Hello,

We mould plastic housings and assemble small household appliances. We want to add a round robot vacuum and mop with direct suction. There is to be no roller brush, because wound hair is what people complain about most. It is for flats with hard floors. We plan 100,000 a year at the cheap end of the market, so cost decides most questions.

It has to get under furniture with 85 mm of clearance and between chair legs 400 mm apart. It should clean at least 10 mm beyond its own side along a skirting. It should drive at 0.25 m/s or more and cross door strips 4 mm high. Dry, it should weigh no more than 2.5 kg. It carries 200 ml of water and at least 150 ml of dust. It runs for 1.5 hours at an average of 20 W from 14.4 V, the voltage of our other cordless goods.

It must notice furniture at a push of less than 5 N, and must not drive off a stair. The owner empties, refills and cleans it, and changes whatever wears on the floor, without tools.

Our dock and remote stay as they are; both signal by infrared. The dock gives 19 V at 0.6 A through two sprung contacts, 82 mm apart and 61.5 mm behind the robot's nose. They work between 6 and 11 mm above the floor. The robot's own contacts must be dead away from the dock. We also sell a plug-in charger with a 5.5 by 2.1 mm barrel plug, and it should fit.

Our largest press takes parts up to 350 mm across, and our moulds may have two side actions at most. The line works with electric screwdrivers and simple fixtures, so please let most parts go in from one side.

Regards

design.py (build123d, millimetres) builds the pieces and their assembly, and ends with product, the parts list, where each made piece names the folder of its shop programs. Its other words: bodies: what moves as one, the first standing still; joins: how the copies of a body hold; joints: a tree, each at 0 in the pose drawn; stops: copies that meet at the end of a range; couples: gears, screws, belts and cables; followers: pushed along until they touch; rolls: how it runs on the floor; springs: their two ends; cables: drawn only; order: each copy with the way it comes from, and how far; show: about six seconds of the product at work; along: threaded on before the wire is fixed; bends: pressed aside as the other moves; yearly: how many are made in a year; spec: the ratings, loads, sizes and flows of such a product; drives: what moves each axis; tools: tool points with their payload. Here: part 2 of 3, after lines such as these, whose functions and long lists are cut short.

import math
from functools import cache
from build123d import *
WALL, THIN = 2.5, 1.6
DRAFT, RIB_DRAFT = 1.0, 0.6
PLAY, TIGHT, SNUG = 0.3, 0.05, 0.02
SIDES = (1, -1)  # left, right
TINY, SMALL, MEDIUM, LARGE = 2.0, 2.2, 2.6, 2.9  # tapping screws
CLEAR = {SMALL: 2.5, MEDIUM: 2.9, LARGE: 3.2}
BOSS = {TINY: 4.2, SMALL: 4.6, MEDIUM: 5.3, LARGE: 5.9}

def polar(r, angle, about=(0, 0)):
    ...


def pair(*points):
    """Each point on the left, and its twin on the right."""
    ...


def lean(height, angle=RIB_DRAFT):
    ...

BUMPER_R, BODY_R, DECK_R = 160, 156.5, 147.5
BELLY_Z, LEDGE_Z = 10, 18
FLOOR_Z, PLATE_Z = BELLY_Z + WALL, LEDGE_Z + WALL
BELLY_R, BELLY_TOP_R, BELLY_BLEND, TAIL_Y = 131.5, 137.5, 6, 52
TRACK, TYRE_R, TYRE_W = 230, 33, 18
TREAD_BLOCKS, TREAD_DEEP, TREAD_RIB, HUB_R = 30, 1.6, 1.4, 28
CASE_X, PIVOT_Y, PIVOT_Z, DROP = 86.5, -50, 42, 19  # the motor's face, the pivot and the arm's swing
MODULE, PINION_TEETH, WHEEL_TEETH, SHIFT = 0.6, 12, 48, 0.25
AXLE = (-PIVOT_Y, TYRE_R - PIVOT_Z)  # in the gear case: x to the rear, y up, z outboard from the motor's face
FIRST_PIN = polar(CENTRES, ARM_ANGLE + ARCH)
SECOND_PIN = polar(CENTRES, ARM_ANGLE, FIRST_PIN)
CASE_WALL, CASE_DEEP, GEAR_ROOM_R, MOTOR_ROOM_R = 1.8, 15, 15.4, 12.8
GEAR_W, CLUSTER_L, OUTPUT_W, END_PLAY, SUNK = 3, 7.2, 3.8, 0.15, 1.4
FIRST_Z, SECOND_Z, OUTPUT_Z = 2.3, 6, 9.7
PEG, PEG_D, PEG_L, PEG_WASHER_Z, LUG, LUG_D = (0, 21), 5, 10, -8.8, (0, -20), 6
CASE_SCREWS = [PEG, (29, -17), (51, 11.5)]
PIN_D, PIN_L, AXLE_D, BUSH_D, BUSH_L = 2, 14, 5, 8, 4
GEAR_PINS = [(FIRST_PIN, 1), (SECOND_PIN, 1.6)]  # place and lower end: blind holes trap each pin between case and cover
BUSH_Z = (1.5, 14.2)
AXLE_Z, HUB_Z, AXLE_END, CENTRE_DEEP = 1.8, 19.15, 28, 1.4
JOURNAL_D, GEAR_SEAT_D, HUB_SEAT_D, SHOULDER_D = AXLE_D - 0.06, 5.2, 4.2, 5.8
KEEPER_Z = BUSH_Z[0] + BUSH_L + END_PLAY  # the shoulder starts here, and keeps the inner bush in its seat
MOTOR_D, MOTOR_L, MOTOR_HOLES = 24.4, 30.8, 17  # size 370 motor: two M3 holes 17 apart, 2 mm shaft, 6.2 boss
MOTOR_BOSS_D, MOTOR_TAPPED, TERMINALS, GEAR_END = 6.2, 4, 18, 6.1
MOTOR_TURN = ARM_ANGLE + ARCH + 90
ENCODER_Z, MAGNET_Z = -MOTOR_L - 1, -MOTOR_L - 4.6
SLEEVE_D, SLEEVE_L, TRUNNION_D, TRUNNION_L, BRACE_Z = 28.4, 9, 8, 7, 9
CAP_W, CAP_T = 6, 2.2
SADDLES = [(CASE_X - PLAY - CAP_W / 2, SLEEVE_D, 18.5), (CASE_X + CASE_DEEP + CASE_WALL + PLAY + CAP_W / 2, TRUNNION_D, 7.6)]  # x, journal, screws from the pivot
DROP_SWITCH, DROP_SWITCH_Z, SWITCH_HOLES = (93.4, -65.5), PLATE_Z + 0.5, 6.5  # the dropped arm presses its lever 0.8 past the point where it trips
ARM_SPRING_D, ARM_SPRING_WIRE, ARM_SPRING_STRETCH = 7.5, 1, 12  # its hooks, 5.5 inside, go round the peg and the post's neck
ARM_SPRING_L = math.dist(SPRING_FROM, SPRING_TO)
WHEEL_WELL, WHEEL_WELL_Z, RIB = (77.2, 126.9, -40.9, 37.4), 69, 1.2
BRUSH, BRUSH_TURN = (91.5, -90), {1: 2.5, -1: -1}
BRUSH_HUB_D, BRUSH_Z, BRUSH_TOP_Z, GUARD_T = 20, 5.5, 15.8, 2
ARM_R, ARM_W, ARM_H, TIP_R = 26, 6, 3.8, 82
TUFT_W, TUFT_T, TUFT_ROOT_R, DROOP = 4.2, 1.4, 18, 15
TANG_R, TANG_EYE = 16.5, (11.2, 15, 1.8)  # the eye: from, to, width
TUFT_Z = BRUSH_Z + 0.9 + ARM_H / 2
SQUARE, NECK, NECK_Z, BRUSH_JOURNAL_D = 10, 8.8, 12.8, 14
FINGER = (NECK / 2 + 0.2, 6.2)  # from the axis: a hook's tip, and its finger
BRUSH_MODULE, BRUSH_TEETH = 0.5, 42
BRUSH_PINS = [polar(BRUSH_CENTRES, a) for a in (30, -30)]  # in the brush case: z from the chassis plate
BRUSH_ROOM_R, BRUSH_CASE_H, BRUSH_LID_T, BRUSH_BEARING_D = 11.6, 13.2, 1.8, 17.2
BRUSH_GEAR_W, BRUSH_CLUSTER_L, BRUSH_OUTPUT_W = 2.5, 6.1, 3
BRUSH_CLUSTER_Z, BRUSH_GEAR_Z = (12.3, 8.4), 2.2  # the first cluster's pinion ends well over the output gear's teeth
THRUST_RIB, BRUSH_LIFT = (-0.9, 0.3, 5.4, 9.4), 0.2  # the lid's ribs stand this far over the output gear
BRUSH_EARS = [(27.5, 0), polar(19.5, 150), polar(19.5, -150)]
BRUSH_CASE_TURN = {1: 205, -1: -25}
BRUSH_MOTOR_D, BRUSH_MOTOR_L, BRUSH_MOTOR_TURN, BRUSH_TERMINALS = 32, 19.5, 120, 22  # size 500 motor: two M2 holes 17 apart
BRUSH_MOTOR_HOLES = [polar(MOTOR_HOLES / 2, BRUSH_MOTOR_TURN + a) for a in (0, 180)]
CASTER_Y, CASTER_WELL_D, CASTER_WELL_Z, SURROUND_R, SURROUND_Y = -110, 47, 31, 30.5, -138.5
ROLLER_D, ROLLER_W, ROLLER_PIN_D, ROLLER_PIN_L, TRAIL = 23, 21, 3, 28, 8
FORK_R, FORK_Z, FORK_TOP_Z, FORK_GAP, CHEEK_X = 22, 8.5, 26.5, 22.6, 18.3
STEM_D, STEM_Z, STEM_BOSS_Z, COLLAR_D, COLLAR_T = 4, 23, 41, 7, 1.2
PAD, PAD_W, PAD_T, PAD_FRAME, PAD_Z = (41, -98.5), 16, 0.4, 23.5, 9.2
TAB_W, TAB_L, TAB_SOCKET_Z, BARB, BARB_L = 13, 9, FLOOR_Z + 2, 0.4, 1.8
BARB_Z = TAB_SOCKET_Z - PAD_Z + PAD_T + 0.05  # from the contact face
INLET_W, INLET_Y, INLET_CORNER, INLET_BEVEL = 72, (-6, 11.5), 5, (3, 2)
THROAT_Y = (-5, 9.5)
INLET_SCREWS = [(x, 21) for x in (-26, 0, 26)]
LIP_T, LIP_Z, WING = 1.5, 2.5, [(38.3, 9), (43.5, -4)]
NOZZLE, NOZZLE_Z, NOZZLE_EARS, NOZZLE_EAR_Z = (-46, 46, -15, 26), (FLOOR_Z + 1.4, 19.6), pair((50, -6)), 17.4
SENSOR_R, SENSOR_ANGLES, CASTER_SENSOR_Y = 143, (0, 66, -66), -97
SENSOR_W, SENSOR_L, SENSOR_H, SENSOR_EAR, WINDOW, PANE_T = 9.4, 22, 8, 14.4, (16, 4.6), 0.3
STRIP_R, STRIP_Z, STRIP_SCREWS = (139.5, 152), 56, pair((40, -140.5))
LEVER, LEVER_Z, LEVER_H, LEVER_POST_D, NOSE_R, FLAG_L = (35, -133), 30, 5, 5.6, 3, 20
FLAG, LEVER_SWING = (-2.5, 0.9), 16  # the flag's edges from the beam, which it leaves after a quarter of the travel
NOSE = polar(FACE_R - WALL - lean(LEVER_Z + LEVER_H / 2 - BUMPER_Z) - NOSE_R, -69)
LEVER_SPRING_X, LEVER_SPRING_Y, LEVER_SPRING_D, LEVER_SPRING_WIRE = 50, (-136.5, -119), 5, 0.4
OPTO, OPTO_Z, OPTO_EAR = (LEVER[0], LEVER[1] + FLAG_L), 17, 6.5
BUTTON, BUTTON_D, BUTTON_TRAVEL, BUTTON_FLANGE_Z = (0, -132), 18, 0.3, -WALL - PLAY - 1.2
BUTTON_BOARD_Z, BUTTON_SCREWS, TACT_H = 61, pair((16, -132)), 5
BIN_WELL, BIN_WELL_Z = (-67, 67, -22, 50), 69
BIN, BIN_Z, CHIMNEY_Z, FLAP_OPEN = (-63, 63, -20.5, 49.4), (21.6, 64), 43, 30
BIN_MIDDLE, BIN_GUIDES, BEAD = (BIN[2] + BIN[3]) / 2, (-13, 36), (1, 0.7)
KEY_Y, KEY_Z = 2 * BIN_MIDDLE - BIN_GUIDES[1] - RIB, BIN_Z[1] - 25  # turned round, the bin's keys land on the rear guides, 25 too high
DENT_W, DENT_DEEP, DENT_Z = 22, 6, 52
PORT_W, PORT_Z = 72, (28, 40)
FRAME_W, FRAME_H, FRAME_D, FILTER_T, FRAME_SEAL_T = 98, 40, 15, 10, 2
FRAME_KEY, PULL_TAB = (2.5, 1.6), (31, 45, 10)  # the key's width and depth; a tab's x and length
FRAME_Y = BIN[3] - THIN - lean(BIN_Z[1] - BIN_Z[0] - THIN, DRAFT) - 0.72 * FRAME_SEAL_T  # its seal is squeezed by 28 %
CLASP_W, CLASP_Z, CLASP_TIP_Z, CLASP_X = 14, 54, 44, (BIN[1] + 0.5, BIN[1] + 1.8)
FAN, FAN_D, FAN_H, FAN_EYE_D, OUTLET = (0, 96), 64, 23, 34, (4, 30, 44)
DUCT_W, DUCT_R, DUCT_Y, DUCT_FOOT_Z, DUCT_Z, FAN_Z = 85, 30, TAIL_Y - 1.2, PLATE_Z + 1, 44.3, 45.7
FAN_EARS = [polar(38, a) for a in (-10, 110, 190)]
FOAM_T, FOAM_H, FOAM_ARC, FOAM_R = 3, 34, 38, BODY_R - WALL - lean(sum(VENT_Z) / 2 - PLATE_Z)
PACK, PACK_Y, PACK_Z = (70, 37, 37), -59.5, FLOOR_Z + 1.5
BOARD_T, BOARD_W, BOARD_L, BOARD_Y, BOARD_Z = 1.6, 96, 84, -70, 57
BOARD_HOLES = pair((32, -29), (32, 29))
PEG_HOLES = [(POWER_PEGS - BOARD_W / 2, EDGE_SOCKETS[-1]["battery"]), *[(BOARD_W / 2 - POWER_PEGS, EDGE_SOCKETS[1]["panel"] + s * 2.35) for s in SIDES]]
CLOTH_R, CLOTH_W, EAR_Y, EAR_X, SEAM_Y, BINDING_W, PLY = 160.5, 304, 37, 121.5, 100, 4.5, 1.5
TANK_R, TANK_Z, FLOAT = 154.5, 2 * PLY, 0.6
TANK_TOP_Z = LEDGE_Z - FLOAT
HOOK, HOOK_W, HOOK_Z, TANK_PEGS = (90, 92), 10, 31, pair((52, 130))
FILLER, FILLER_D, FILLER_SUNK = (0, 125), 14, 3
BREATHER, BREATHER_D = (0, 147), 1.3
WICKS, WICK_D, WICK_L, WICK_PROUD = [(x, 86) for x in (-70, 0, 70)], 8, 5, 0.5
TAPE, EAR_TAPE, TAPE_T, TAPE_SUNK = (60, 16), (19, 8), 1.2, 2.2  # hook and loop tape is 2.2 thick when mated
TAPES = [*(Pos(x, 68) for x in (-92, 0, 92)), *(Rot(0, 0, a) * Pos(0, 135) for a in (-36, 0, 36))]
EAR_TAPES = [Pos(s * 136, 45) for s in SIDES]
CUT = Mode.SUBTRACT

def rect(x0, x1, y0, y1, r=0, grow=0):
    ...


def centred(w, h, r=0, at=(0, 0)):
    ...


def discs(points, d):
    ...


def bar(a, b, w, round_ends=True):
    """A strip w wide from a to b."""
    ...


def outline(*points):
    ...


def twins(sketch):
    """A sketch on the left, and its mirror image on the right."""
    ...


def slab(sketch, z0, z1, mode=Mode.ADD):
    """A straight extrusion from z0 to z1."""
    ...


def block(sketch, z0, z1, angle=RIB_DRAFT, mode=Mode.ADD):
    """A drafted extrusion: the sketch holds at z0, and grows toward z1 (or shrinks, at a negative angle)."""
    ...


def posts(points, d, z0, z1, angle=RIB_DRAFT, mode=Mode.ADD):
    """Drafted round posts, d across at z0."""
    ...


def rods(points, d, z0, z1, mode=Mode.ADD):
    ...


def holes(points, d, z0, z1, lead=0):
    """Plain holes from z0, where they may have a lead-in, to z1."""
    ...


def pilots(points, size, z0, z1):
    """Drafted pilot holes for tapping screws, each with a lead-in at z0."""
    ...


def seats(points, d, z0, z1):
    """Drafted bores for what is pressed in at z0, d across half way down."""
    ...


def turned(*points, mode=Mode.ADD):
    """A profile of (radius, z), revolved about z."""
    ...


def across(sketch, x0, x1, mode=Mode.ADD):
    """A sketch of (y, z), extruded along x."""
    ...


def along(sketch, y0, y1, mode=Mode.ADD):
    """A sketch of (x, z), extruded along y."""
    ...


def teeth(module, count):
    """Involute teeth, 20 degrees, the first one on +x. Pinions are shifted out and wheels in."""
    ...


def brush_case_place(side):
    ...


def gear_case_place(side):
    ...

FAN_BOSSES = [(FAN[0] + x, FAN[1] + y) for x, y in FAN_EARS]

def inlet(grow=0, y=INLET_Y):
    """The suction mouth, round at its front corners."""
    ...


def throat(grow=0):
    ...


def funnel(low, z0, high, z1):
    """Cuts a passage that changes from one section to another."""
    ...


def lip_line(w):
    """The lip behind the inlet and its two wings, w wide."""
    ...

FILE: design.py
def make_bumper_lever():
    """Bell crank, the same above and below z = 0, so that one piece serves both sides."""
    nose, half = (NOSE[0] - LEVER[0], NOSE[1] - LEVER[1]), LEVER_H / 2
    seat = (LEVER_SPRING_X - LEVER[0], LEVER_SPRING_Y[0] - LEVER[1])
    with BuildPart() as p:
        shape = discs([(0, 0)], LEVER_POST_D + 4) + bar((0, 0), nose, 3.2) + discs([nose], 2 * NOSE_R) + bar((0, 0), (0, FLAG_L - 1), 3)
        slab(shape + rect(seat[0] - 2.8, seat[0] + 2.8, seat[1] - 2, seat[1]) + rect(seat[0] - 1.2, seat[0] + 1.2, seat[1] - 4.5, seat[1] - 1), -half, half)
        for s in SIDES:
            block(rect(*FLAG, FLAG_L - 0.6, FLAG_L + 0.6), s * 7, 0)
        along(discs([(seat[0], 0)], 3.6), seat[1] - 1, seat[1] + 3)
        holes([(0, 0)], LEVER_POST_D + 0.2, -half, half)
        holes([nose], 2.6, -half, half)
    return p.part


def coil(outer, wire, length):
    with BuildPart() as p:
        rods([(0, 0)], outer, 0, length)
        holes([(0, 0)], outer - 2 * wire, 0, length)
    return p.part


def make_lever_spring():
    return coil(LEVER_SPRING_D, LEVER_SPRING_WIRE, LEVER_SPRING_Y[1] - LEVER_SPRING_Y[0])


def make_arm_spring():
    return coil(ARM_SPRING_D, ARM_SPRING_WIRE, ARM_SPRING_L)


# ======== Wheel modules
def gear_room(grow=0):
    return discs([FIRST_PIN, SECOND_PIN, AXLE], 2 * (GEAR_ROOM_R + grow)) + discs([(0, 0)], 2 * (MOTOR_ROOM_R + grow))


def case_outline():
    """The gear case at its rim: four lobes, three screw columns and the stop lug on their webs."""
    webs = bar(PEG, FIRST_PIN, CASE_WALL) + bar(PEG, (-6, 0), CASE_WALL) + bar((0, 0), LUG, LUG_D - 0.6) + bar(CASE_SCREWS[1], SECOND_PIN, 4) + bar(CASE_SCREWS[2], (AXLE[0] - 6, AXLE[1] + 6), 4)
    return gear_room(CASE_WALL) + webs + discs(CASE_SCREWS, BOSS[SMALL] + 0.8) + discs([LUG], LUG_D)


MOTOR_SCREWS = [polar(MOTOR_HOLES / 2, MOTOR_TURN + a) for a in (0, 180)]


def make_left_gear_case():
    with BuildPart() as p:
        block(case_outline(), CASE_DEEP, 0, -RIB_DRAFT)
        block(gear_room(), CASE_WALL, CASE_DEEP, mode=CUT)
        # the sleeve round the motor is the inboard journal; the peg takes the spring
        posts([(0, 0)], SLEEVE_D, 0, -SLEEVE_L, -DRAFT)
        posts([(0, 0)], MOTOR_D + 0.2, 0, -SLEEVE_L, DRAFT, CUT)
        posts([PEG], PEG_D, -PEG_L, 0)
        # bosses of the gear pins and of the axle's bush
        posts([AXLE], BUSH_D + 3.4, BUSH_Z[0] + BUSH_L, CASE_WALL, 2 * DRAFT)
        seats([AXLE], BUSH_D - TIGHT, BUSH_Z[0] + BUSH_L, BUSH_Z[0])
        for (pin, low), top in zip(GEAR_PINS, (FIRST_Z, SECOND_Z)):
            posts([pin], 4.3, top + SUNK - END_PLAY, CASE_WALL, DRAFT)
            holes([pin], PIN_D - SNUG, top + SUNK - END_PLAY, low, 0.2)
        holes([(0, 0)], MOTOR_BOSS_D + 0.1, 0, CASE_WALL, 0.3)
        holes(MOTOR_SCREWS, 3.3, 0, CASE_WALL)
        pilots(CASE_SCREWS, SMALL, CASE_DEEP, 4)
        posts([PEG], 1.8, -PEG_L, 0, -RIB_DRAFT, CUT)
        block(bar((0, -MOTOR_ROOM_R - CASE_WALL - 1.2), LUG, 2.2), CASE_DEEP, CASE_WALL, -DRAFT, CUT)
    return p.part


def make_left_gear_cover():
    top = CASE_DEEP + CASE_WALL
    with BuildPart() as p:
        slab(case_outline(), CASE_DEEP, top)
        slab(gear_room(0) - gear_room(-1), CASE_DEEP - 1, CASE_DEEP)  # lap that locates the cover and keeps the grease in
        posts([FIRST_PIN], 4.8, FIRST_Z + CLUSTER_L + END_PLAY, CASE_DEEP, DRAFT)
        rods([SECOND_PIN], 4.8, SECOND_Z + CLUSTER_L + END_PLAY, CASE_DEEP)
        posts([AXLE], BUSH_D + 3.4, BUSH_Z[1], CASE_DEEP, 2 * DRAFT)
        posts([AXLE], BUSH_D + 3.4, HUB_Z - END_PLAY, top, 2 * DRAFT)
        posts([(0, 0)], TRUNNION_D, top, top + TRUNNION_L, -RIB_DRAFT)
        # inside, the trunnion runs on into a spoked spigot, which hands its load to the case's wall
        with BuildSketch(mode=Mode.PRIVATE) as brace:
            add(discs([(0, 0)], 2 * MOTOR_ROOM_R) - discs([(0, 0)], 2 * (MOTOR_ROOM_R - 1.4)))
            Circle(TRUNNION_D / 2)
            with PolarLocations(0, 3):
                Rectangle(2 * MOTOR_ROOM_R - 1, 1.4)
        block(brace.sketch, CASE_DEEP, BRACE_Z, -DRAFT)
        posts([(0, 0)], 3.8, top + TRUNNION_L, BRACE_Z + CASE_WALL, -RIB_DRAFT, CUT)
        seats([AXLE], BUSH_D - TIGHT, BUSH_Z[1], BUSH_Z[1] + BUSH_L)
        holes([AXLE], AXLE_D + 0.8, BUSH_Z[1], HUB_Z)
        for pin, low in GEAR_PINS:
            posts([pin], PIN_D + 0.03, low + PIN_L + 0.1, FIRST_Z, mode=CUT)
        holes(CASE_SCREWS, CLEAR[SMALL], CASE_DEEP, top)
    return p.part


def other_hand(piece):
    with BuildPart() as p:
        add(mirror(piece, about=Plane.YZ, mode=Mode.PRIVATE))
    return p.part


def make_right_gear_case():
    return other_hand(make_left_gear_case())


def make_right_gear_cover():
    return other_hand(make_left_gear_cover())


def pinion(module, length):
    with BuildPart() as p:
        slab(teeth(module, PINION_TEETH), 0, length)
        holes([(0, 0)], PIN_D - TIGHT, 0, length, 0.2)
    return p.part


def cluster(module, count, width, length, sunk=0):
    """A wheel and the next stage's pinion in one; the boss of its pin may reach `sunk` into it."""
    with BuildPart() as p:
        slab(teeth(module, count), 0, width)
        slab(teeth(module, PINION_TEETH), width, length)
        slab(discs([(0, 0)], module * (count - 8)) - discs([(0, 0)], module * (PINION_TEETH + 5)), width - 1, width, CUT)
        if sunk:
            holes([(0, 0)], 4.9, 0, sunk)
        holes([(0, 0)], PIN_D + 0.1, sunk, length, 0.2)
    return p.part


def make_wheel_pinion():
    return pinion(MODULE, CLUSTER_L - GEAR_W)


def make_wheel_cluster():
    return cluster(MODULE, WHEEL_TEETH, GEAR_W, CLUSTER_L, SUNK)


def make_axle_gear():
    hub = BUSH_Z[1] - END_PLAY - OUTPUT_Z
    with BuildPart() as p:
        slab(teeth(MODULE, WHEEL_TEETH), 0, OUTPUT_W)
        holes([(0, 0)], MODULE * (WHEEL_TEETH - 9), OUTPUT_W - 1.4, OUTPUT_W)
        rods([(0, 0)], 10.5, 1, hub)
        holes([(0, 0)], GEAR_SEAT_D - TIGHT, 0, hub, 0.3)
    return p.part


def make_axle():
    """Two journals, a shoulder, and a knurled seat each for the gear and the wheel; z as in the gear case."""
    j, g, h, s, c = JOURNAL_D / 2, GEAR_SEAT_D / 2, HUB_SEAT_D / 2, SHOULDER_D / 2, 0.4
    with BuildPart() as p:
        turned((0, AXLE_Z), (j, AXLE_Z), (j, KEEPER_Z), (s, KEEPER_Z + 0.6), (s, OUTPUT_Z), (g, OUTPUT_Z), (g, BUSH_Z[1] - 2 * c),
               (j, BUSH_Z[1] - c), (j, HUB_Z), (h, HUB_Z), (h, AXLE_END - c), (h - c, AXLE_END),
               (lean(CENTRE_DEEP, 30), AXLE_END), (0, AXLE_END - CENTRE_DEEP))
    return p.part


RIM_PROFILE = [(HUB_R - lean(TYRE_W / 2), -TYRE_W / 2), (HUB_R, -1), (HUB_R + 0.8, -1), (HUB_R + 0.6, 1), (HUB_R, 1), (HUB_R - lean(TYRE_W / 2), TYRE_W / 2)]


def make_wheel_hub():
    """z = 0 is the middle of the tyre, +z outboard. A ridge round the rim keys the tyre."""
    half, inner = TYRE_W / 2, CASE_X + HUB_Z - TRACK / 2
    web = half - WALL - 0.6
    with BuildPart() as p:
        turned((0, web), (HUB_R - WALL - lean(TYRE_W), web), (HUB_R - WALL, -half), *RIM_PROFILE, (HUB_R - 3, half), (HUB_R - 4, web + WALL), (0, web + WALL))
        posts([(0, 0)], 9, inner, web, DRAFT)
        with BuildSketch(mode=Mode.PRIVATE) as spokes:
            with PolarLocations((HUB_R + 2) / 2, 6):
                Rectangle(HUB_R - 4, 1.2)
        block(spokes.sketch, -half + 4, web + 0.5)
        floor = inner + AXLE_END - HUB_Z + 0.3
        holes([(0, 0)], HUB_SEAT_D - 2 * SNUG, inner, floor)
        posts([(0, 0)], HUB_SEAT_D - 0.1, inner + 2.4, inner, 8, CUT)  # lead-in
        posts([(0, 0)], 5.4, floor + THIN, half, DRAFT, CUT)
    return p.part


def make_tyre():
    """Two rows of blocks, half a pitch apart, on each side of a middle rib."""
    half, pitch = TYRE_W / 2, 360 / TREAD_BLOCKS
    with BuildPart() as p:
        for s in SIDES:
            posts([(0, 0)], 2 * (TYRE_R - TREAD_DEEP), 0, s * half, -RIB_DRAFT)
            with BuildSketch(mode=Mode.PRIVATE) as row:
                with PolarLocations(TYRE_R - 1, TREAD_BLOCKS, pitch * (s + 1) / 4):
                    Rectangle(3, 4.2)
                Circle(TYRE_R, mode=Mode.INTERSECT)
            block(row.sketch, s * TREAD_RIB / 2, s * half, -RIB_DRAFT)
        rods([(0, 0)], 2 * TYRE_R, -TREAD_RIB / 2, TREAD_RIB / 2)
        turned((0, -half), *RIM_PROFILE, (0, half), mode=CUT)
    return p.part


def pivot_cap(journal, reach):
    """A strap over a pivot; the journal runs along x, and z = 0 is its axis."""
    r = (journal + PLAY) / 2
    with BuildPart() as p:
        across(discs([(0, 0)], 2 * (r + WALL - 0.4)) & rect(-2 * r, 2 * r, 0, 2 * r), -CAP_W / 2, CAP_W / 2)
        slab(bar((0, -reach), (0, reach), CAP_W), 0, CAP_T)
        block(centred(CAP_W, 4 * reach), 0, 2 * r, -RIB_DRAFT, Mode.INTERSECT)
        across(discs([(0, 0)], 2 * r), -CAP_W, CAP_W, CUT)
        posts([(0, s * reach) for s in SIDES], 4.5, CAP_T, 2 * r, mode=CUT)
        holes([(0, s * reach) for s in SIDES], CLEAR[SMALL], 0, CAP_T)
    return p.part


def make_sleeve_cap():
    return pivot_cap(*SADDLES[0][1:])


def make_trunnion_cap():
    return pivot_cap(*SADDLES[1][1:])


# ======== Side brushes
def brush_room(grow=0):
    return discs([(0, 0), *BRUSH_PINS], 2 * (BRUSH_ROOM_R + grow))


def brush_case_outline():
    """Three lobes and three ears."""
    shape = brush_room(THIN + 0.1)
    for ear in BRUSH_EARS:
        shape += bar(ear, (ear[0] / 2, ear[1] / 2), BOSS[MEDIUM] + 1)
    return shape


def make_brush_case():
    low = LEDGE_Z - GUARD_T - PLATE_Z
    with BuildPart() as p:
        block(brush_room(THIN + 0.1), BRUSH_CASE_H, 0, -DRAFT)
        block(brush_case_outline(), BRUSH_CASE_H, BRUSH_CASE_H - BRUSH_LID_T, -3 * DRAFT)
        block(brush_room(), THIN, BRUSH_CASE_H, mode=CUT)
        posts([(0, 0)], BRUSH_BEARING_D, 0, low, -RIB_DRAFT)
        rods([(0, 0)], BRUSH_BEARING_D, THIN, BRUSH_GEAR_Z - 0.05)
        for pin, top in zip(BRUSH_PINS, BRUSH_CLUSTER_Z):
            posts([pin], 4.2, top - BRUSH_CLUSTER_L - END_PLAY, THIN)
        posts([(0, 0)], BRUSH_JOURNAL_D + 0.15, low, BRUSH_GEAR_Z, 0.55, CUT)
        holes(BRUSH_PINS, PIN_D - SNUG, 0, BRUSH_CASE_H)
        holes(BRUSH_EARS, CLEAR[MEDIUM], 0, BRUSH_CASE_H)
    return p.part


def make_brush_case_lid():
    top = BRUSH_CASE_H + BRUSH_LID_T
    with BuildPart() as p:
        slab(brush_case_outline(), BRUSH_CASE_H, top)
        lap = brush_room(0) - brush_room(-0.9) - discs(BRUSH_MOTOR_HOLES, 5.4) - discs(BRUSH_PINS[:1], 2 * BRUSH_ROOM_R + 1)  # open round the upper cluster
        slab(lap, BRUSH_CASE_H - 0.9, BRUSH_CASE_H)
        # two ribs keep the output gear down and level, and take the push that snaps the brush on
        x0, x1, y0, y1 = THRUST_RIB
        block(Sketch() + [rect(x0, x1, s * y0, s * y1) for s in SIDES], BRUSH_GEAR_Z + BRUSH_OUTPUT_W + BRUSH_LIFT, BRUSH_CASE_H)
        for pin, gear_top in zip(BRUSH_PINS, BRUSH_CLUSTER_Z):
            posts([pin], 4.2, gear_top + END_PLAY, BRUSH_CASE_H)
        holes(BRUSH_PINS, PIN_D + 0.05, 0, top)
        holes([(0, 0)], MOTOR_BOSS_D + 0.1, top, BRUSH_CASE_H, 0.3)
        holes(BRUSH_MOTOR_HOLES, 2.3, BRUSH_CASE_H, top)
        holes(BRUSH_EARS, CLEAR[MEDIUM], BRUSH_CASE_H, top)
    return p.part


def make_brush_pinion():
    return pinion(BRUSH_MODULE, BRUSH_CLUSTER_L - BRUSH_GEAR_W)


def make_brush_cluster():
    return cluster(BRUSH_MODULE, BRUSH_TEETH, BRUSH_GEAR_W, BRUSH_CLUSTER_L)


def make_brush_shaft():
    """Output gear, journal, neck and square in one; z from the floor."""
    gear, end = PLATE_Z + BRUSH_GEAR_Z, BRUSH_Z + THIN + 0.2
    with BuildPart() as p:
        slab(teeth(BRUSH_MODULE, BRUSH_TEETH), gear, gear + BRUSH_OUTPUT_W)
        posts([(0, 0)], BRUSH_JOURNAL_D, gear, BRUSH_TOP_Z, -0.55)
        slab(centred(NECK, NECK, 1), NECK_Z, BRUSH_TOP_Z)
        block(centred(SQUARE, SQUARE, 1.2), NECK_Z, end, -0.55)
        chamfer(p.edges().group_by(Axis.Z)[0], 0.7)
        posts([(0, 0)], BRUSH_JOURNAL_D - 4, BRUSH_TOP_Z + THIN, gear + BRUSH_OUTPUT_W, mode=CUT)
        posts([(0, 0)], NECK - 3, end + THIN, gear, mode=CUT)
    return p.part


def brush_hub_body():
    with BuildPart() as p:
        posts([(0, 0)], BRUSH_HUB_D, BRUSH_Z, BRUSH_TOP_Z, -RIB_DRAFT)
        fillet(p.edges().sort_by(Axis.Z)[0], 0.8)
    return p.part


def tang():
    """A tongue of the hub; the soft root is moulded through its eye, and so can't slide off."""
    start, end, w = TANG_EYE
    return rect(BRUSH_HUB_D / 2 - 1, TANG_R, -TUFT_W / 2, TUFT_W / 2) - rect(start, end, -w / 2, w / 2, 0.6)


def drooped(r):
    """How far a brush arm's middle has sunk at r."""
    return -lean(max(r - TUFT_ROOT_R, 0), DROOP)


def drooping(r0, r1, t):
    """Side view of a strip t thick along a brush arm."""
    line = [(r, drooped(r)) for r in sorted({r0, TUFT_ROOT_R, r1})]
    return outline(*[(r, z - t / 2) for r, z in line], *[(r, z + t / 2) for r, z in line[::-1]])


def make_brush_hub():
    """Four fingers snap behind the shaft's square, and their ramps let go at about 15 N; the slots in the face mould their hooks. z from the floor."""
    r, floor, (hook, finger) = BRUSH_HUB_D / 2, BRUSH_Z + THIN, FINGER
    with BuildPart() as p:
        add(brush_hub_body())
        posts([(0, 0)], 2 * (r - 1.4), floor, BRUSH_TOP_Z, mode=CUT)
        corners = discs([(0, 0)], 2 * r - 2) - centred(SQUARE + 0.15, SQUARE + 0.15, 1.2) - centred(2 * r, 6.6) - centred(6.6, 2 * r)
        block(corners, floor, NECK_Z - 1, -RIB_DRAFT)
        with BuildPart(mode=Mode.PRIVATE) as one:
            top = BRUSH_TOP_Z - 0.3
            along(outline((finger, floor), (finger + 1, floor), (finger + 0.85, top), (hook + 1.1, top), (hook, NECK_Z + 1.1), (hook, NECK_Z + 0.6), (finger - 0.05, NECK_Z - 1.5)), -2.2, 2.2)
            block(centred(2 * r, 4.4), floor, top, -RIB_DRAFT, Mode.INTERSECT)
        with PolarLocations(0, 4):
            add(one.part)
        for k in range(4):
            slab(Rot(0, 0, 90 * k) * rect(hook, finger, -3, 3), BRUSH_Z, floor, CUT)
        for k in range(3):
            slab(Rot(0, 0, 120 * k - 90) * tang(), TUFT_Z - TUFT_T / 2, TUFT_Z + TUFT_T / 2)
    return p.part


def make_brush_arm():
    """Soft root along x from the brush's axis, moulded over a tang of the hub and a tuft, which it aims at the floor; z = 0 is the tang's middle."""
    with BuildPart() as p:
        along(drooping(0, ARM_R, ARM_H), -ARM_W, ARM_W)
        slab(outline((0, -ARM_W / 2 - 0.4), (ARM_R, -ARM_W / 2), (ARM_R, ARM_W / 2), (0, ARM_W / 2 + 0.4)), -TUFT_Z, ARM_H, Mode.INTERSECT)
        add(Pos(0, 0, -TUFT_Z) * brush_hub_body(), mode=CUT)
        slab(tang(), -TUFT_T / 2, TUFT_T / 2, CUT)
        along(drooping(TUFT_ROOT_R, ARM_R, TUFT_T), -TUFT_W / 2, TUFT_W / 2, CUT)
    return p.part


def make_tuft():
    """Straight nylon bristles."""
    h = TUFT_T / 2
    leaves = (ARM_R, drooped(ARM_R) - h)
    lands = (ARM_R + (TUFT_Z + leaves[1]) / lean(1, DROOP / 2), -TUFT_Z)
    above = lambda point: (point[0], point[1] + TUFT_T)
    with BuildPart() as p:
        with BuildSketch(mode=Mode.PRIVATE) as side:
            with BuildLine():
                Polyline(leaves, (TUFT_ROOT_R, -h), (TUFT_ROOT_R, h), above(leaves))
                TangentArc(leaves, lands, tangent=polar(1, -DROOP))
                TangentArc(above(leaves), above(lands), tangent=polar(1, -DROOP))
                Polyline(lands, (TIP_R, -TUFT_Z), above((TIP_R, -TUFT_Z)), above(lands))
            make_face()
        along(side.sketch, -TUFT_W / 2, TUFT_W / 2)
    return p.part


def ring(outer, inner, thickness):
    with BuildPart() as p:
        rods([(0, 0)], outer, 0, thickness)
        holes([(0, 0)], inner, 0, thickness)
    return p.part


def make_hair_guard():
    return ring(BRUSH_BEARING_D + 6.4, BRUSH_BEARING_D + 0.2, GUARD_T)


# ======== Caster
def fork_body(t=0):
    """Dome and cheeks of the caster fork, less a skin t thick; open at the top."""
    top = FORK_TOP_Z + bool(t)
    with BuildPart() as p:
        with BuildSketch(Plane.XZ):
            with BuildLine():
                arc = ThreePointArc((8, FORK_Z + 0.5 + t), (17.5 - 0.75 * t, 13.4 + 0.65 * t), (FORK_R - 0.3 - t, FORK_TOP_Z - 3))
                Polyline(arc @ 1, (FORK_R - t + lean(top - FORK_TOP_Z, 5), top), (0, top), (0, FORK_Z + 0.5 + t), arc @ 0)
            make_face()
        revolve(axis=Axis.Z)
        cheeks = bar((-CHEEK_X + 9.2, TRAIL), (CHEEK_X - 9.2, TRAIL), 18.4 - 2 * t)
        block(cheeks, FORK_Z + t, top, DRAFT)
    return p.part


def roller_pocket(grow=0):
    return rect(-FORK_GAP / 2, FORK_GAP / 2, TRAIL - ROLLER_D / 2 - 1.5, 2 * FORK_R, 0, grow)


def make_caster_fork():
    axle_z, ceiling, boss = ROLLER_D / 2, FORK_TOP_Z - THIN, CASTER_WELL_Z - COLLAR_T
    with BuildPart() as p:
        add(fork_body())
        with BuildPart(mode=Mode.PRIVATE) as hollow:
            add(fork_body(THIN))
            block(roller_pocket(THIN - 0.2), FORK_TOP_Z + 1, FORK_Z, mode=CUT)
            block(centred(ROLLER_PIN_L + 3.2, ROLLER_PIN_D + 3.4, at=(0, TRAIL)), axle_z + 3.2, FORK_Z, mode=CUT)
        add(hollow.part, mode=CUT)
        block(roller_pocket(), ceiling, FORK_Z - 1, mode=CUT)
        posts([(0, 0)], 2 * STEM_D, FORK_TOP_Z, boss, -RIB_DRAFT)
        posts([(0, 0)], 2 * STEM_D - 0.6, STEM_Z, ceiling)
        holes([(0, 0)], STEM_D - TIGHT, boss, STEM_Z, 0.3)
        # notches into which the roller's pin snaps, lightly, since the robot's weight presses it in; and the window of the caster sensor
        gap = ROLLER_PIN_D / 2 - 0.11
        notch = discs([(TRAIL, axle_z)], ROLLER_PIN_D) + outline((TRAIL - gap, axle_z), (TRAIL - gap, axle_z - 1.3), (TRAIL - 2.2, FORK_Z), (TRAIL + 2.2, FORK_Z), (TRAIL + gap, axle_z - 1.3), (TRAIL + gap, axle_z))
        across(notch, -ROLLER_PIN_L / 2 - 0.2, ROLLER_PIN_L / 2 + 0.2, CUT)
        slab(centred(*WINDOW, 1, (0, CASTER_SENSOR_Y - CASTER_Y)), ceiling, FORK_TOP_Z, CUT)
    return p.part


def make_caster_roller():
    half, r, end_r = ROLLER_W / 2, ROLLER_D / 2, 8.2
    with BuildPart() as p:
        with BuildSketch(Plane.XZ):
            with BuildLine():
                crown = ThreePointArc((end_r, -half), (r, 0), (end_r, half))
                Polyline(crown @ 1, (3.2, half), (3, half + 0.6), (0, half + 0.6), (0, -half - 0.6), (3, -half - 0.6), (3.2, -half), crown @ 0)
            make_face()
        revolve(axis=Axis.Z)
        for s in SIDES:
            turned((3.3, s * half), (3.5, s), (end_r - 1.2, s), (end_r - 1, s * half), mode=CUT)
            posts([(0, 0)], ROLLER_PIN_D + 0.06, 0, s * (half + 1), mode=CUT)
    return p.part


STEM_GROOVE = (STEM_BOSS_Z + 0.15, STEM_BOSS_Z + 0.8, 3.2)  # from, to, diameter: for an E-clip DIN 6799 3.2
STEM_TOP_Z = STEM_BOSS_Z + 3


def stem_profile(groove):
    r, c, collar = STEM_D / 2, COLLAR_D / 2, CASTER_WELL_Z - COLLAR_T
    low, high, d = STEM_GROOVE
    neck = [(r, low), (d / 2, low), (d / 2, high), (r, high)] if groove else []
    return [(0, STEM_Z), (r - 0.4, STEM_Z), (r, STEM_Z + 0.4), (r, collar), (c - 0.2, collar), (c, collar + 0.2), (c, CASTER_WELL_Z - 0.2), (c - 0.2, CASTER_WELL_Z), (r, CASTER_WELL_Z),
            *neck, (r, STEM_TOP_Z - 0.4), (r - 0.4, STEM_TOP_Z), (0, STEM_TOP_Z)]


def make_caster_stem():
    with BuildPart() as p:
        turned(*stem_profile(True))
    return p.part


# ======== Pads and sensors
PAD_BEND = 0.4


def make_charging_pad():
    """z = 0 is the contact face; two tabs stand up through the chassis, and their barbs catch over its sockets."""
    half, r = PAD_W / 2, PAD_BEND + PAD_T
    with BuildPart() as p:
        slab(centred(PAD_W - 2 * r, PAD_W + 0.5, 1.2), 0, PAD_T)
        with BuildSketch(mode=Mode.PRIVATE) as tabs:
            add(rect(-half, half, 0, 2 * TAB_L, r))
            add(rect(-half + PAD_T, half - PAD_T, PAD_T, 2 * TAB_L, PAD_BEND), mode=CUT)
            add(rect(-PAD_W, PAD_W, TAB_L, 3 * TAB_L), mode=CUT)
        along(tabs.sketch, -TAB_W / 2, TAB_W / 2)
        barbs = twins(outline((TAB_W / 2, BARB_Z), (TAB_W / 2 + BARB, BARB_Z), (TAB_W / 2, BARB_Z + BARB_L)))
        for s in SIDES:
            across(barbs, s * half, s * (half - PAD_T))
    return p.part


def make_sensor_housing():
    """Opaque cup with one shaft for the sender and one for the receiver; a dark, infrared-clear pane shuts them flush with the chassis."""
    with BuildPart() as p:
        block(centred(SENSOR_L, SENSOR_W, 1.5), SENSOR_H, 0, -DRAFT)
        slab(bar((SENSOR_L / 2 - 3, 0), (SENSOR_EAR, 0), 6), SENSOR_H - THIN, SENSOR_H)
        slab(centred(*WINDOW, 1), PANE_T - WALL, 0)
        block(twins(rect(0.6, SENSOR_L / 2 - 1.4, -SENSOR_W / 2 + 1.4, SENSOR_W / 2 - 1.4, 0.6)), 1.2, SENSOR_H, DRAFT, CUT)
        block(twins(rect(0.7, WINDOW[0] / 2 - 1.1, -WINDOW[1] / 2 + 1.1, WINDOW[1] / 2 - 1.1)), PANE_T - WALL, 1.2, DRAFT, CUT)
        holes([(SENSOR_EAR, 0)], CLEAR[SMALL], 0, SENSOR_H)
    return p.part


def make_sensor_pane():
    with BuildPart() as p:
        slab(centred(*WINDOW, 1), 0, PANE_T)
    return p.part


# ======== Air path
def make_inlet_lip():
    """A gasket inside the floor, from which lip and wings hang through it."""
    with BuildPart() as p:
        slab(rect(*NOZZLE, 3) - inlet(), FLOOR_Z, NOZZLE_Z[0])
        block(lip_line(LIP_T), FLOOR_Z, LIP_Z, -DRAFT)
        slab(inlet(1.3) - inlet(0.3), NOZZLE_Z[0], NOZZLE_Z[0] + 0.3)  # bead that the nozzle squeezes
        holes(INLET_SCREWS, BOSS[MEDIUM] + 0.4, FLOOR_Z, NOZZLE_Z[0])
    return p.part


def make_nozzle():
    low, top = NOZZLE_Z
    with BuildPart() as p:
        block(rect(*NOZZLE, 3), low, top, -DRAFT)
        block(rect(*NOZZLE, 3, -THIN) - inlet(THIN) - discs(INLET_SCREWS, BOSS[MEDIUM]), low, top - THIN, -DRAFT, CUT)
        funnel(inlet(), low, inlet(-0.1, THROAT_Y), top)
        block(twins(centred(16, 2 * THIN + 1, at=(13, NOZZLE[3]))), low, top - THIN, -DRAFT, CUT)  # notches that drain the cored underside
        # three bosses reach through the gasket to the floor, and two ears hold the front down
        posts(INLET_SCREWS, BOSS[MEDIUM] - 0.3, FLOOR_Z, low, DRAFT)
        slab(twins(bar((NOZZLE[1] + 1.8, NOZZLE_EARS[0][1]), NOZZLE_EARS[0], 6)), NOZZLE_EAR_Z, NOZZLE_EAR_Z + THIN)
        holes(NOZZLE_EARS, CLEAR[SMALL], NOZZLE_EAR_Z, top)
        pilots(INLET_SCREWS, MEDIUM, FLOOR_Z, top)
    return p.part


def make_inlet_seal():
    with BuildPart() as p:
        slab(throat(4.5) - throat(0.3), 0, BIN_Z[0] - NOZZLE_Z[1])
    return p.part


def dents(grow=0):
    """Room for a fingertip behind each clasp."""
    return twins(rect(BIN[1] - DENT_DEEP, BIN[1] + DENT_DEEP, BIN_MIDDLE - DENT_W / 2, BIN_MIDDLE + DENT_W / 2, 2, grow))


def make_bin():
    low, top = BIN_Z
    floor, half = low + THIN, FRAME_W / 2 + 0.25
    with BuildPart() as p:
        block(rect(*BIN, 5), top, low, -DRAFT)
        chamfer(p.edges().group_by(Axis.Z)[0], 1)  # leads it past the port seal
        block(dents(), DENT_Z, low, DRAFT, CUT)
        with BuildPart(mode=CUT):
            block(rect(*BIN, 5, -THIN), top, floor, -DRAFT)
            block(dents(THIN), DENT_Z + THIN, low, DRAFT, CUT)
        # chimney over the inlet, with a ledge for the flap; a narrow bead round its foot sinks into the seal
        block(throat(THIN), low + 1, CHIMNEY_Z, -DRAFT)
        slab(throat(1.8 + BEAD[0]) - throat(1.8), low - BEAD[1], low)
        block(throat(), low, CHIMNEY_Z - THIN, -DRAFT, CUT)
        slab(rect(-INLET_W / 2 + 1, INLET_W / 2 - 1, THROAT_Y[0] + 2.5, THROAT_Y[1] - 0.6, 1), CHIMNEY_Z - THIN - 1, CHIMNEY_Z, CUT)
        # guides of the filter, with a groove for its keys
        front, groove = FRAME_Y - FRAME_D - 0.25, FRAME_Y - FRAME_KEY[1] - 1.2
        room = rect(0, half + 0.4, front - 0.4, BIN[3]) + rect(0, half + FRAME_KEY[0] + 0.5, groove, BIN[3])
        guide = rect(half - 3, half + 0.4 + RIB, front - 0.4 - RIB, groove) + rect(half, half + FRAME_KEY[0] + 0.5 + RIB, groove - RIB, BIN[3] - 1.3) - room
        block(twins(guide), top - 8, low + 1, 0.55)
        # the bin's own keys, catches of the cover, and the port to the fan
        block(twins(rect(BIN[1] - 1.2, BIN[1] + 2.8, KEY_Y, KEY_Y + RIB)), KEY_Z, top, 0.55)
        block(twins(centred(2.4, CLASP_W, at=(BIN[1], BIN_MIDDLE))), top, CLASP_Z, -DRAFT)
        along(port(), BIN[3] - 4, BIN[3] + 1, CUT)
    return p.part


def port(grow=0):
    return rect(-PORT_W / 2, PORT_W / 2, *PORT_Z, 2, grow)

def make_flap():
    """Film, glued along its front edge; 35 Pa bend it open."""
    with BuildPart() as p:
        slab(throat(1), 0, 0.05)
    return p.part


def make_bin_cover():
    low, middle = BIN_Z[1], BIN_MIDDLE
    top, (hook, arm) = low + THIN, CLASP_X
    with BuildPart() as p:
        slab(rect(*BIN, 5) + centred(2 * (arm + 1.4), CLASP_W + 4, 1, (0, middle)), low, top)
        slab((rect(*BIN, 5, -THIN - 0.2) - rect(*BIN, 5, -THIN - 1.4)) & rect(-DECK_R, DECK_R, -DECK_R, FRAME_Y - FRAME_D - 3), low - 2.5, low)
        slab(twins(rect(20, 40, FRAME_Y - 8, FRAME_Y - 6.6)), BIN_Z[0] + THIN + FRAME_H + 0.25, low)  # ribs that hold the filter down
        # two finger wells leave a grip between them
        wells = centred(56, 15, 5, (0, -6)) + centred(56, 15, 5, (0, 17))
        block(centred(56 + 2 * THIN, 15 + 2 * THIN, 5 + THIN, (0, -6)) + centred(56 + 2 * THIN, 15 + 2 * THIN, 5 + THIN, (0, 17)), top, low - 12, -3)
        block(wells, top, low - 12 + THIN, -3, CUT)
        with BuildPart(mode=Mode.PRIVATE) as clasp:  # it runs on past its hook as a finger tab, 8 clear of the bin's dent
            tip = CLASP_TIP_Z
            along(outline((arm, low), (arm + 1.4, low), (arm + 1.2, tip), (arm - 0.1, tip), (arm - 0.3, CLASP_Z - 3.2), (hook, CLASP_Z - 0.8), (hook, CLASP_Z - 0.05), (arm - 0.12, CLASP_Z - 0.05)), middle - CLASP_W / 2, middle + CLASP_W / 2)
            block(centred(4 * arm, CLASP_W - 2, at=(0, middle)), low, tip, -RIB_DRAFT, Mode.INTERSECT)
        add([clasp.part, mirror(clasp.part, about=Plane.YZ, mode=Mode.PRIVATE)])
        slab(twins(rect(hook, arm, middle - CLASP_W / 2 + 0.6, middle + CLASP_W / 2 - 0.6)), low, top, CUT)
    return p.part


def make_filter_frame():
    """Open toward the fan at z = 0; the mesh lies inside its bars."""
    with BuildPart() as p:
        block(centred(FRAME_W, FRAME_H, 2), 0, FRAME_D, -RIB_DRAFT)
        block(centred(FRAME_W - 2.8, FRAME_H - 2.8, 0.8), 0, FRAME_D - 1.4, -RIB_DRAFT, CUT)
        with BuildSketch(mode=Mode.PRIVATE) as panes:
            with GridLocations(45, 16, 2, 2):
                RectangleRounded(42.6, 13.6, 1)
        slab(panes.sketch, FRAME_D - 2, FRAME_D, CUT)
        # keys beside the seal, which only pass the bin's grooves this way round, and two tabs to lift it by
        slab(twins(rect(FRAME_W / 2 - 1, FRAME_W / 2 + FRAME_KEY[0], 2.5 - FRAME_H / 2, FRAME_H / 2 - 2.5)), 0, FRAME_KEY[1])
        block(twins(rect(*PULL_TAB[:2], FRAME_H / 2 - 2, FRAME_H / 2 - 0.3)), FRAME_D, FRAME_D + PULL_TAB[2], -RIB_DRAFT)
        # two wedges follow the bin's guides, and press the frame on its seal
        rise = lambda v: (v, FRAME_D + 0.3 + lean(v + FRAME_H / 2, DRAFT + 0.55))
        for s in SIDES:
            across(outline((-17, FRAME_D - 0.5), (12, FRAME_D - 0.5), rise(12), rise(-17)), s * (FRAME_W / 2 - 2.2), s * (FRAME_W / 2 - 1))
    return p.part


def make_filter_seal():
    with BuildPart() as p:
        slab(centred(FRAME_W, FRAME_H, 2) - centred(FRAME_W - 6.2, FRAME_H - 6.2, 1), 0, FRAME_SEAL_T)
    return p.part


def make_mesh():
    with BuildPart() as p:
        slab(centred(FRAME_W - 3.6, FRAME_H - 3.6, 1), 0, 0.5)
    return p.part


def make_pleated_filter():
    w, h, pleats = FRAME_W - 3, FRAME_H - 3, 22
    with BuildPart() as p:
        slab(centred(w, h, 0.8) - centred(w - 3, h - 3), 0, FILTER_T)
        folds = [(-w / 2 + 1 + k * (w - 2) / (2 * pleats), 0.2 if k % 2 else FILTER_T - 2) for k in range(2 * pleats + 1)]
        along(outline(*folds, *[(x, z + 1.8) for x, z in folds[::-1]]), -h / 2 + 1, h / 2 - 1)
    return p.part


def fan_duct_plan(grow=0):
    """A funnel to the blower's eye, with a lobe over each of the three screw bosses."""
    half, front, r = DUCT_W / 2 + grow, DUCT_Y - grow, DUCT_R + grow
    funnel = outline((-half, front), (half, front), (half, DUCT_Y + 4), polar(r, 16, FAN), polar(r, 164, FAN), (-half, DUCT_Y + 4)) + discs([FAN], 2 * r)
    return funnel + [bar(FAN, boss, 11.6 + 2 * grow) for boss in FAN_BOSSES]


def make_fan_duct():
    """A hood on the chassis from the bin's port to the blower's eye; its front closes the bin well."""
    deck = DUCT_Z - CASE_WALL
    with BuildPart() as p:
        block(fan_duct_plan(), DUCT_FOOT_Z, DUCT_Z, -RIB_DRAFT)
        block(rect(-DUCT_W / 2 + 0.4, DUCT_W / 2 - 0.4, DUCT_Y + lean(DUCT_Z - DUCT_FOOT_Z), DUCT_Y + 2.2), DUCT_Z, BIN_WELL_Z, -RIB_DRAFT)
        rods(FAN_BOSSES, BOSS[MEDIUM] + 0.4, DUCT_Z, FAN_Z)
        block(fan_duct_plan(-CASE_WALL), DUCT_FOOT_Z, deck, -RIB_DRAFT, CUT)
        holes([FAN], FAN_EYE_D, deck, DUCT_Z)
        holes(FAN_BOSSES, CLEAR[MEDIUM], deck, FAN_Z)
        along(port(), DUCT_Y - 1, DUCT_Y + 4, CUT)
    return p.part


def make_duct_seal():
    with BuildPart() as p:
        slab(fan_duct_plan(0.1) - fan_duct_plan(-2.4), 0, 1.5)
    return p.part


def make_port_seal():
    with BuildPart() as p:
        slab(port(3.3) - port(0.2), 0, 3)
    return p.part


def make_fan_seal():
    return ring(FAN_EYE_D + 16, FAN_EYE_D + 2, 2)


def make_exhaust_foam():
    """A thin sheet that lines the vents; it starts along x, and curves up about a point FOAM_R above."""
    with BuildPart() as p:
        revolve(Plane.YZ * rect(-FOAM_H / 2, FOAM_H / 2, 0, FOAM_T), Axis((0, 0, FOAM_R), (0, -1, 0)), FOAM_ARC)
    return p.part


def make_battery_pad():
    with BuildPart() as p:
        slab(centred(PACK[0] - 10, PACK[1] - 7, 2), 0, 2)
    return p.part


# ======== Tank and cloth
def tank_plan(grow=0):
    with BuildSketch() as s:
        add(discs([(0, 0)], 2 * (TANK_R + grow)) & rect(-BUMPER_R, BUMPER_R, TAIL_Y + 0.8 - grow, BUMPER_R))
        fillet(s.vertices().group_by(Axis.Y)[0], 4 + grow)
    return s.sketch


def cloth_plan(inset=0, r=CLOTH_R):
    with BuildSketch() as s:
        add(discs([(0, 0)], 2 * (r - inset)) & rect(inset - CLOTH_W / 2, CLOTH_W / 2 - inset, EAR_Y + inset, BUMPER_R + 5))
        add(outline((-EAR_X - inset - 2, EAR_Y - 1), (EAR_X + inset + 2, EAR_Y - 1), (EAR_X + inset - 1, TAIL_Y + inset), (-EAR_X - inset + 1, TAIL_Y + inset)), mode=CUT)
        fillet(s.vertices().group_by(Axis.Y)[0], 6 - inset)
    return s.sketch


def tape_pockets(grow):
    return Sketch() + [place * centred(w + 2 * grow, h + 2 * grow, 2 + grow) for places, (w, h) in ((TAPES, TAPE), (EAR_TAPES, EAR_TAPE)) for place in places]


def make_tank_floor():
    """It lies on the whole cloth: the tapes are sunk into it, along the leading edge, in the ears and round the tail."""
    top = TANK_Z + THIN
    with BuildPart() as p:
        slab(cloth_plan(0.6, TANK_R + 1.6), TANK_Z, top)
        slab(tank_plan(-THIN - 0.15) - tank_plan(-THIN - 1.35), top, top + 1.5)  # tongue that locates the weld
        slab(tape_pockets(PLAY + THIN), top, top + TAPE_SUNK)
        slab(tape_pockets(PLAY), TANK_Z, TANK_Z + TAPE_SUNK, CUT)
        rods(WICKS, WICK_D + 3, top, TANK_Z + WICK_L - 1)
        holes(WICKS, WICK_D - 0.8, TANK_Z, TANK_Z + WICK_L)
        for wick in WICKS:  # slots let the last water reach the wicks
            slab(centred(WICK_D + 4, 2.4, at=wick) + centred(2.4, WICK_D + 4, at=wick), top, TANK_Z + WICK_L, CUT)
    return p.part


def make_tank_top():
    low, top = TANK_Z + THIN, TANK_TOP_Z
    with BuildPart() as p:
        block(tank_plan(), low, top, -DRAFT)
        block(tank_plan(-THIN), low, top - THIN, -DRAFT, CUT)
        block(twins(rect(35, 36.2, 64, 112)), low, top - 1)  # baffles, welded to the floor
        block(twins(rect(105, 106.2, 61, 75)), low + TAPE_SUNK, top - 1)
        # sunk filler
        rods([FILLER], FILLER_D + 16 + 2 * THIN, top - FILLER_SUNK - THIN, top)
        rods([FILLER], FILLER_D + 2 * THIN, top - FILLER_SUNK - THIN - 1.4, top)
        holes([FILLER], FILLER_D + 16, top - FILLER_SUNK, top)
        holes([FILLER], FILLER_D, low + 1, top)
        # a breather in the roof lets out the air over the filler's neck as the tank is filled, and lets air in as the water goes
        holes([BREATHER], BREATHER_D, top - THIN, top)
        # two pegs tow it; two hooks let it sink to the floor, and their ramps let go at about 20 N
        posts(TANK_PEGS, 4, top, PLATE_Z + 1.5, -DRAFT)
        x, ramp = HOOK[0] + 0.9, HOOK_Z + FLOAT - 0.4
        with BuildPart(mode=Mode.PRIVATE) as hook:
            along(outline((x - 1.8, top), (x, top), (x, ramp), (x + 1, ramp + 1), (x + 1, ramp + 1.4), (x - 0.3, ramp + 4), (x - 1.3, ramp + 4)), HOOK[1] - HOOK_W / 2, HOOK[1] + HOOK_W / 2)
            block(centred(4 * x, HOOK_W, at=(0, HOOK[1])), top, HOOK_Z + 5, -RIB_DRAFT, Mode.INTERSECT)
        add([hook.part, mirror(hook.part, about=Plane.YZ, mode=Mode.PRIVATE)])
    return p.part


def make_fill_plug():
    """z = 0 is the seat."""
    with BuildPart() as p:
        slab(discs([(0, 0)], FILLER_D + 5) + bar((0, 0), (0, -10), 7), 0, 2)
        turned((0, 0), (FILLER_D / 2 + 0.3, 0), (FILLER_D / 2 + 0.3, -3.5), (FILLER_D / 2 - 0.6, -4.5), (0, -4.5))
        holes([(0, 0)], FILLER_D - 4, -4.5, 0)
    return p.part


def make_wick():
    with BuildPart() as p:
        rods([(0, 0)], WICK_D, 0, WICK_L)
    return p.part


def make_cloth_backing():
    with BuildPart() as p:
        slab(cloth_plan(), 0, PLY)
    return p.part


def terry(y0, y1):
    with BuildPart() as p:
        slab(cloth_plan(BINDING_W) & rect(-CLOTH_R, CLOTH_R, y0, y1), 0, PLY)
    return p.part


def make_front_terry():
    return terry(0, SEAM_Y - PLAY)


def make_rear_terry():
    return terry(SEAM_Y + PLAY, CLOTH_R)


def make_binding():
    with BuildPart() as p:
        slab(cloth_plan() - cloth_plan(BINDING_W - 0.2), 0, PLY)
    return p.part


def make_tape(size):
    with BuildPart() as p:
        slab(centred(*size, 2), 0, TAPE_T)
    return p.part


# ======== Circuit boards, bare
def main_board_plan():
    return centred(BOARD_W, BOARD_L, 3)


def strip_board_plan():
    """A crescent; its origin is the robot's axis, and it is fitted face down."""
    return (discs([(0, 0)], 2 * STRIP_R[1]) - discs([(0, 0)], 2 * STRIP_R[0])) & rect(-50, 50, -BUMPER_R, 0)


def sensor_board_plan():
    return rect(-SENSOR_L / 2, SENSOR_EAR + 3.4, -SENSOR_W / 2, SENSOR_W / 2, 1)


def button_board_plan():
    return rect(-20, 20, -7, 7, 2)


def encoder_board_plan():
    return rect(-12, 12, -12, 17, 4)


BUTTON_HOLES = [(x - BUTTON[0], y - BUTTON[1]) for x, y in BUTTON_SCREWS]
TERMINAL_SPOTS = pair((TERMINALS / 2, 0))


def board(sketch, *drillings):
    with BuildPart() as p:
        slab(sketch, 0, BOARD_T)
        for points, d in drillings:
            holes(points, d, 0, BOARD_T)
    return p.part


def make_main_board():
    return board(main_board_plan(), (BOARD_HOLES, 2.7), (PEG_HOLES, 3))


def make_strip_board():
    return board(strip_board_plan(), (STRIP_SCREWS, 2.7))


def make_sensor_board():
    return board(sensor_board_plan(), ([(SENSOR_EAR, 0)], 2.7))


def make_button_board():
    return board(button_board_plan(), (BUTTON_HOLES, 2.7))


def make_encoder_board():
    return board(encoder_board_plan(), ([(0, 0)], 7), (TERMINAL_SPOTS, 1.3))


# ======== Bought parts
def motor_can(d, length, screw_d, terminals):
    """Can, magnets and end cap. The front face is z = 0; the shaft points to +z."""
    with BuildPart() as p:
        rods([(0, 0)], d, -length, 0)
        fillet(p.edges().sort_by(Axis.Z)[-1], 0.8)
        rods([(0, 0)], MOTOR_BOSS_D, -length - 1.7, 1.5)
        rods(pair((terminals / 2, 0)), 1.2, -length - 4, -length)
        holes([(0, 0)], PIN_D + 0.1, -length - 2, 2)
        holes([(0, 0)], d - 7, 2 - length, -3.5)
        holes(pair((MOTOR_HOLES / 2, 0)), screw_d, 0, -MOTOR_TAPPED)
    return p.part


def make_wheel_motor():
    return motor_can(MOTOR_D, MOTOR_L, 3, TERMINALS)


def make_brush_motor():
    return motor_can(BRUSH_MOTOR_D, BRUSH_MOTOR_L, 2, BRUSH_TERMINALS)


def rotor(d, length, tail):
    """Shaft, armature and commutator of the motor whose can has these sizes."""
    with BuildPart() as p:
        rods([(0, 0)], PIN_D, tail, GEAR_END)
        rods([(0, 0)], d - 8, 7 - length, -4.5)
        rods([(0, 0)], 5, 2.5 - length, -4.5)
    return p.part


def make_blower():
    """Brushless centrifugal blower: eye below, outlet to +y, three ears."""
    x0, x1, y = OUTLET
    with BuildPart() as p:
        rods([(0, 0)], FAN_D, 0, FAN_H - 5)
        slab(rect(x0, x1, 0, y), 0, FAN_H - 5)
        rods([(0, 0)], 40, 0, FAN_H)
        for ear in FAN_EARS:
            slab(bar((0, 0), ear, 7), 0, WALL)
        slab(discs([(0, 0)], FAN_D - 3) + rect(x0 + 1.5, x1 - 1.5, 0, y), 1.5, FAN_H - 6.5, CUT)
        holes([(0, 0)], FAN_EYE_D - 4, 0, 2)
        holes([(0, 0)], 3.1, 2, FAN_H - 1)
        holes(FAN_EARS, CLEAR[MEDIUM], 0, WALL)
    return p.part


def make_impeller():
    with BuildPart() as p:
        with BuildSketch(mode=Mode.PRIVATE) as blades:
            with PolarLocations(20.5, 9):
                Rectangle(17, 1, rotation=50)
        slab(blades.sketch, 3, FAN_H - 8)
        slab(discs([(0, 0)], 55) - discs([(0, 0)], FAN_EYE_D - 4), 2.2, 3.2)
        rods([(0, 0)], 55, FAN_H - 8.2, FAN_H - 7)
        posts([(0, 0)], 5, 8, FAN_H - 8, 35)
        rods([(0, 0)], 3, FAN_H - 8, FAN_H - 1.1)
    return p.part


def make_battery():
    """Four 18650 cells, two by two, in a sleeve."""
    with BuildPart() as p:
        across(rect(-PACK[1] / 2, PACK[1] / 2, 0, PACK[2], 9), -PACK[0] / 2, PACK[0] / 2)
    return p.part


def make_opto():
    """Slotted optical switch with a screw ear."""
    with BuildPart() as p:
        slab(centred(6, 12), 0, 10)
        slab(centred(6, 4), 4, 10, CUT)
        slab(bar((0, 0), (OPTO_EAR, 0), 5.4), 2, 3.6)
        holes([(OPTO_EAR, 0)], CLEAR[SMALL], 0, 4)
    return p.part


def make_microswitch():
    """Subminiature switch, 12.8 x 5.8 x 6.5, lying on its side; the lever is on +y."""
    with BuildPart() as p:
        slab(rect(-6.4, 6.4, -1.5, 5), 0, 5.8)
        for x in (-5, 0, 5):
            slab(rect(x - 0.2, x + 0.2, -4.5, -1.5), 2.4, 3.4)
        holes(pair((SWITCH_HOLES / 2, 0)), 2.1, 0, 5.8)
    return p.part


def make_switch_lever():
    with BuildPart() as p:
        slab(outline((-5.7, 5), (-4.7, 5), (-4.7, 5.6), (6.4, 8.2), (6.35, 8.5), (-5.7, 5.7)), 1, 4.8)
    return p.part


def make_tact_switch():
    with BuildPart() as p:
        slab(centred(6, 6), 0, 3.5)
        holes([(0, 0)], 3.6, 3.5, 2.5 - BUTTON_TRAVEL)
    return p.part


def make_tact_plunger():
    with BuildPart() as p:
        rods([(0, 0)], 3.5, 2.5, TACT_H)
    return p.part


def make_rocker():
    with BuildPart() as p:
        slab(centred(19, 12.7), -11, 0)
        slab(centred(21, 15), 0, 2)
        along(outline((-8.3, 2), (8.3, 2), (8.3, 5), (0, 3.2), (-8.3, 3)), -5, 5)
        slab(twins(rect(3.1, 3.9, -2.4, 2.4)), -17, -11)
    return p.part


def make_jack():
    """Panel socket for a 5.5 x 2.1 barrel plug."""
    with BuildPart() as p:
        turned((0, -13), (3.25, -13), (3.25, -8), (4, -8), (4, 0), (5, 0), (5, 2), (2.85, 2), (2.85, -7), (1, -7), (1, 0.5), (0, 0.5))
    return p.part


def make_jack_nut():
    with BuildPart() as p:
        with BuildSketch():
            RegularPolygon(5, 6, major_radius=False)
            Circle(4, mode=CUT)
        extrude(amount=2)
    return p.part


def make_clip():
    with BuildPart() as p:
        slab(discs([(0, 0)], 7) - discs([(0, 0)], STEM_GROOVE[2]) - outline((0, -1.35), (4, -1.7), (4, 1.7), (0, 1.35)), 0, 0.6)
    return p.part


def screw(d, length, head_d, head_h, point):
    """Pan head; the origin is the middle of the face that bears."""
    r, h = d / 2, head_d / 2
    with BuildPart() as p:
        turned((0, -length), (r * 0.2 if point > 1 else r * 0.76, -length), (r, point - length), (r, 0), (h, 0), (h, head_h * 0.5), (h * 0.65, head_h), (0, head_h))
    return p.part


def tapping(d, length):
    return screw(d, length, 1.9 * d, 0.83 * d, 0.8 * d)


def dowel(d, length):
    with BuildPart() as p:
        rods([(0, 0)], d, 0, length)
        chamfer(p.edges().filter_by(GeomType.CIRCLE), d / 10)
    return p.part


def magnet(d, thickness):
    with BuildPart() as p:
        rods([(0, 0)], d, 0, thickness)
    return p.part


# ======== Where the pieces lie
FLIP = Rot(180, 0, 0)
UPRIGHT = Rot(90, 0, 0)  # z to the front, y up


def at(points, z, turn=Rot()):
    return [Pos(x, y, z) * turn for x, y in points]


def phases(centres, count, last):
    """Angles at which the teeth of a train mesh, from the motor's pinion to the output gear."""
    angles = [last]
    for a, b in reversed(list(zip(centres, centres[1:]))):
        line = math.degrees(math.atan2(b[1] - a[1], b[0] - a[0]))
        angles.insert(0, line - (angles[0] - line - 180 - 180 / count) * count / PINION_TEETH)
    return angles


def in_case(side, point, z, turn=0):
    """A place in a gear case; the right one is the left one's mirror image."""
    return gear_case_place(side) * Pos(side * point[0], point[1], z) * Rot(0, 0, turn if side > 0 else 180 - turn)


def wheel_place(side):
    return Plane((side * TRACK / 2, 0, TYRE_R), x_dir=(0, side, 0), z_dir=(side, 0, 0)).location


def brush_place(side):
    return Pos(side * BRUSH[0], BRUSH[1]) * Rot(0, 0, BRUSH_TURN[side])


def brush_phases(side):
    return phases([(0, 0), *BRUSH_PINS, (0, 0)], BRUSH_TEETH, BRUSH_TURN[side] - BRUSH_CASE_TURN[side])


WHEEL_PHASES = phases([(0, 0), FIRST_PIN, SECOND_PIN, AXLE], WHEEL_TEETH, 0)
WHEEL_MOTORS = [in_case(s, (0, 0), 0, MOTOR_TURN) for s in SIDES]
ENCODERS = [in_case(s, (0, 0), ENCODER_Z, MOTOR_TURN) * (Rot(0, 180, 0) if s > 0 else FLIP) for s in SIDES]
BRUSH_MOTORS = [brush_case_place(s) * Pos(0, 0, BRUSH_CASE_H + BRUSH_LID_T) * Rot(0, 0, BRUSH_MOTOR_TURN) * FLIP for s in SIDES]
BRUSH_ARMS = [brush_place(s) * Rot(0, 0, 120 * k - 90) * Pos(0, 0, TUFT_Z) for s in SIDES for k in range(3)]
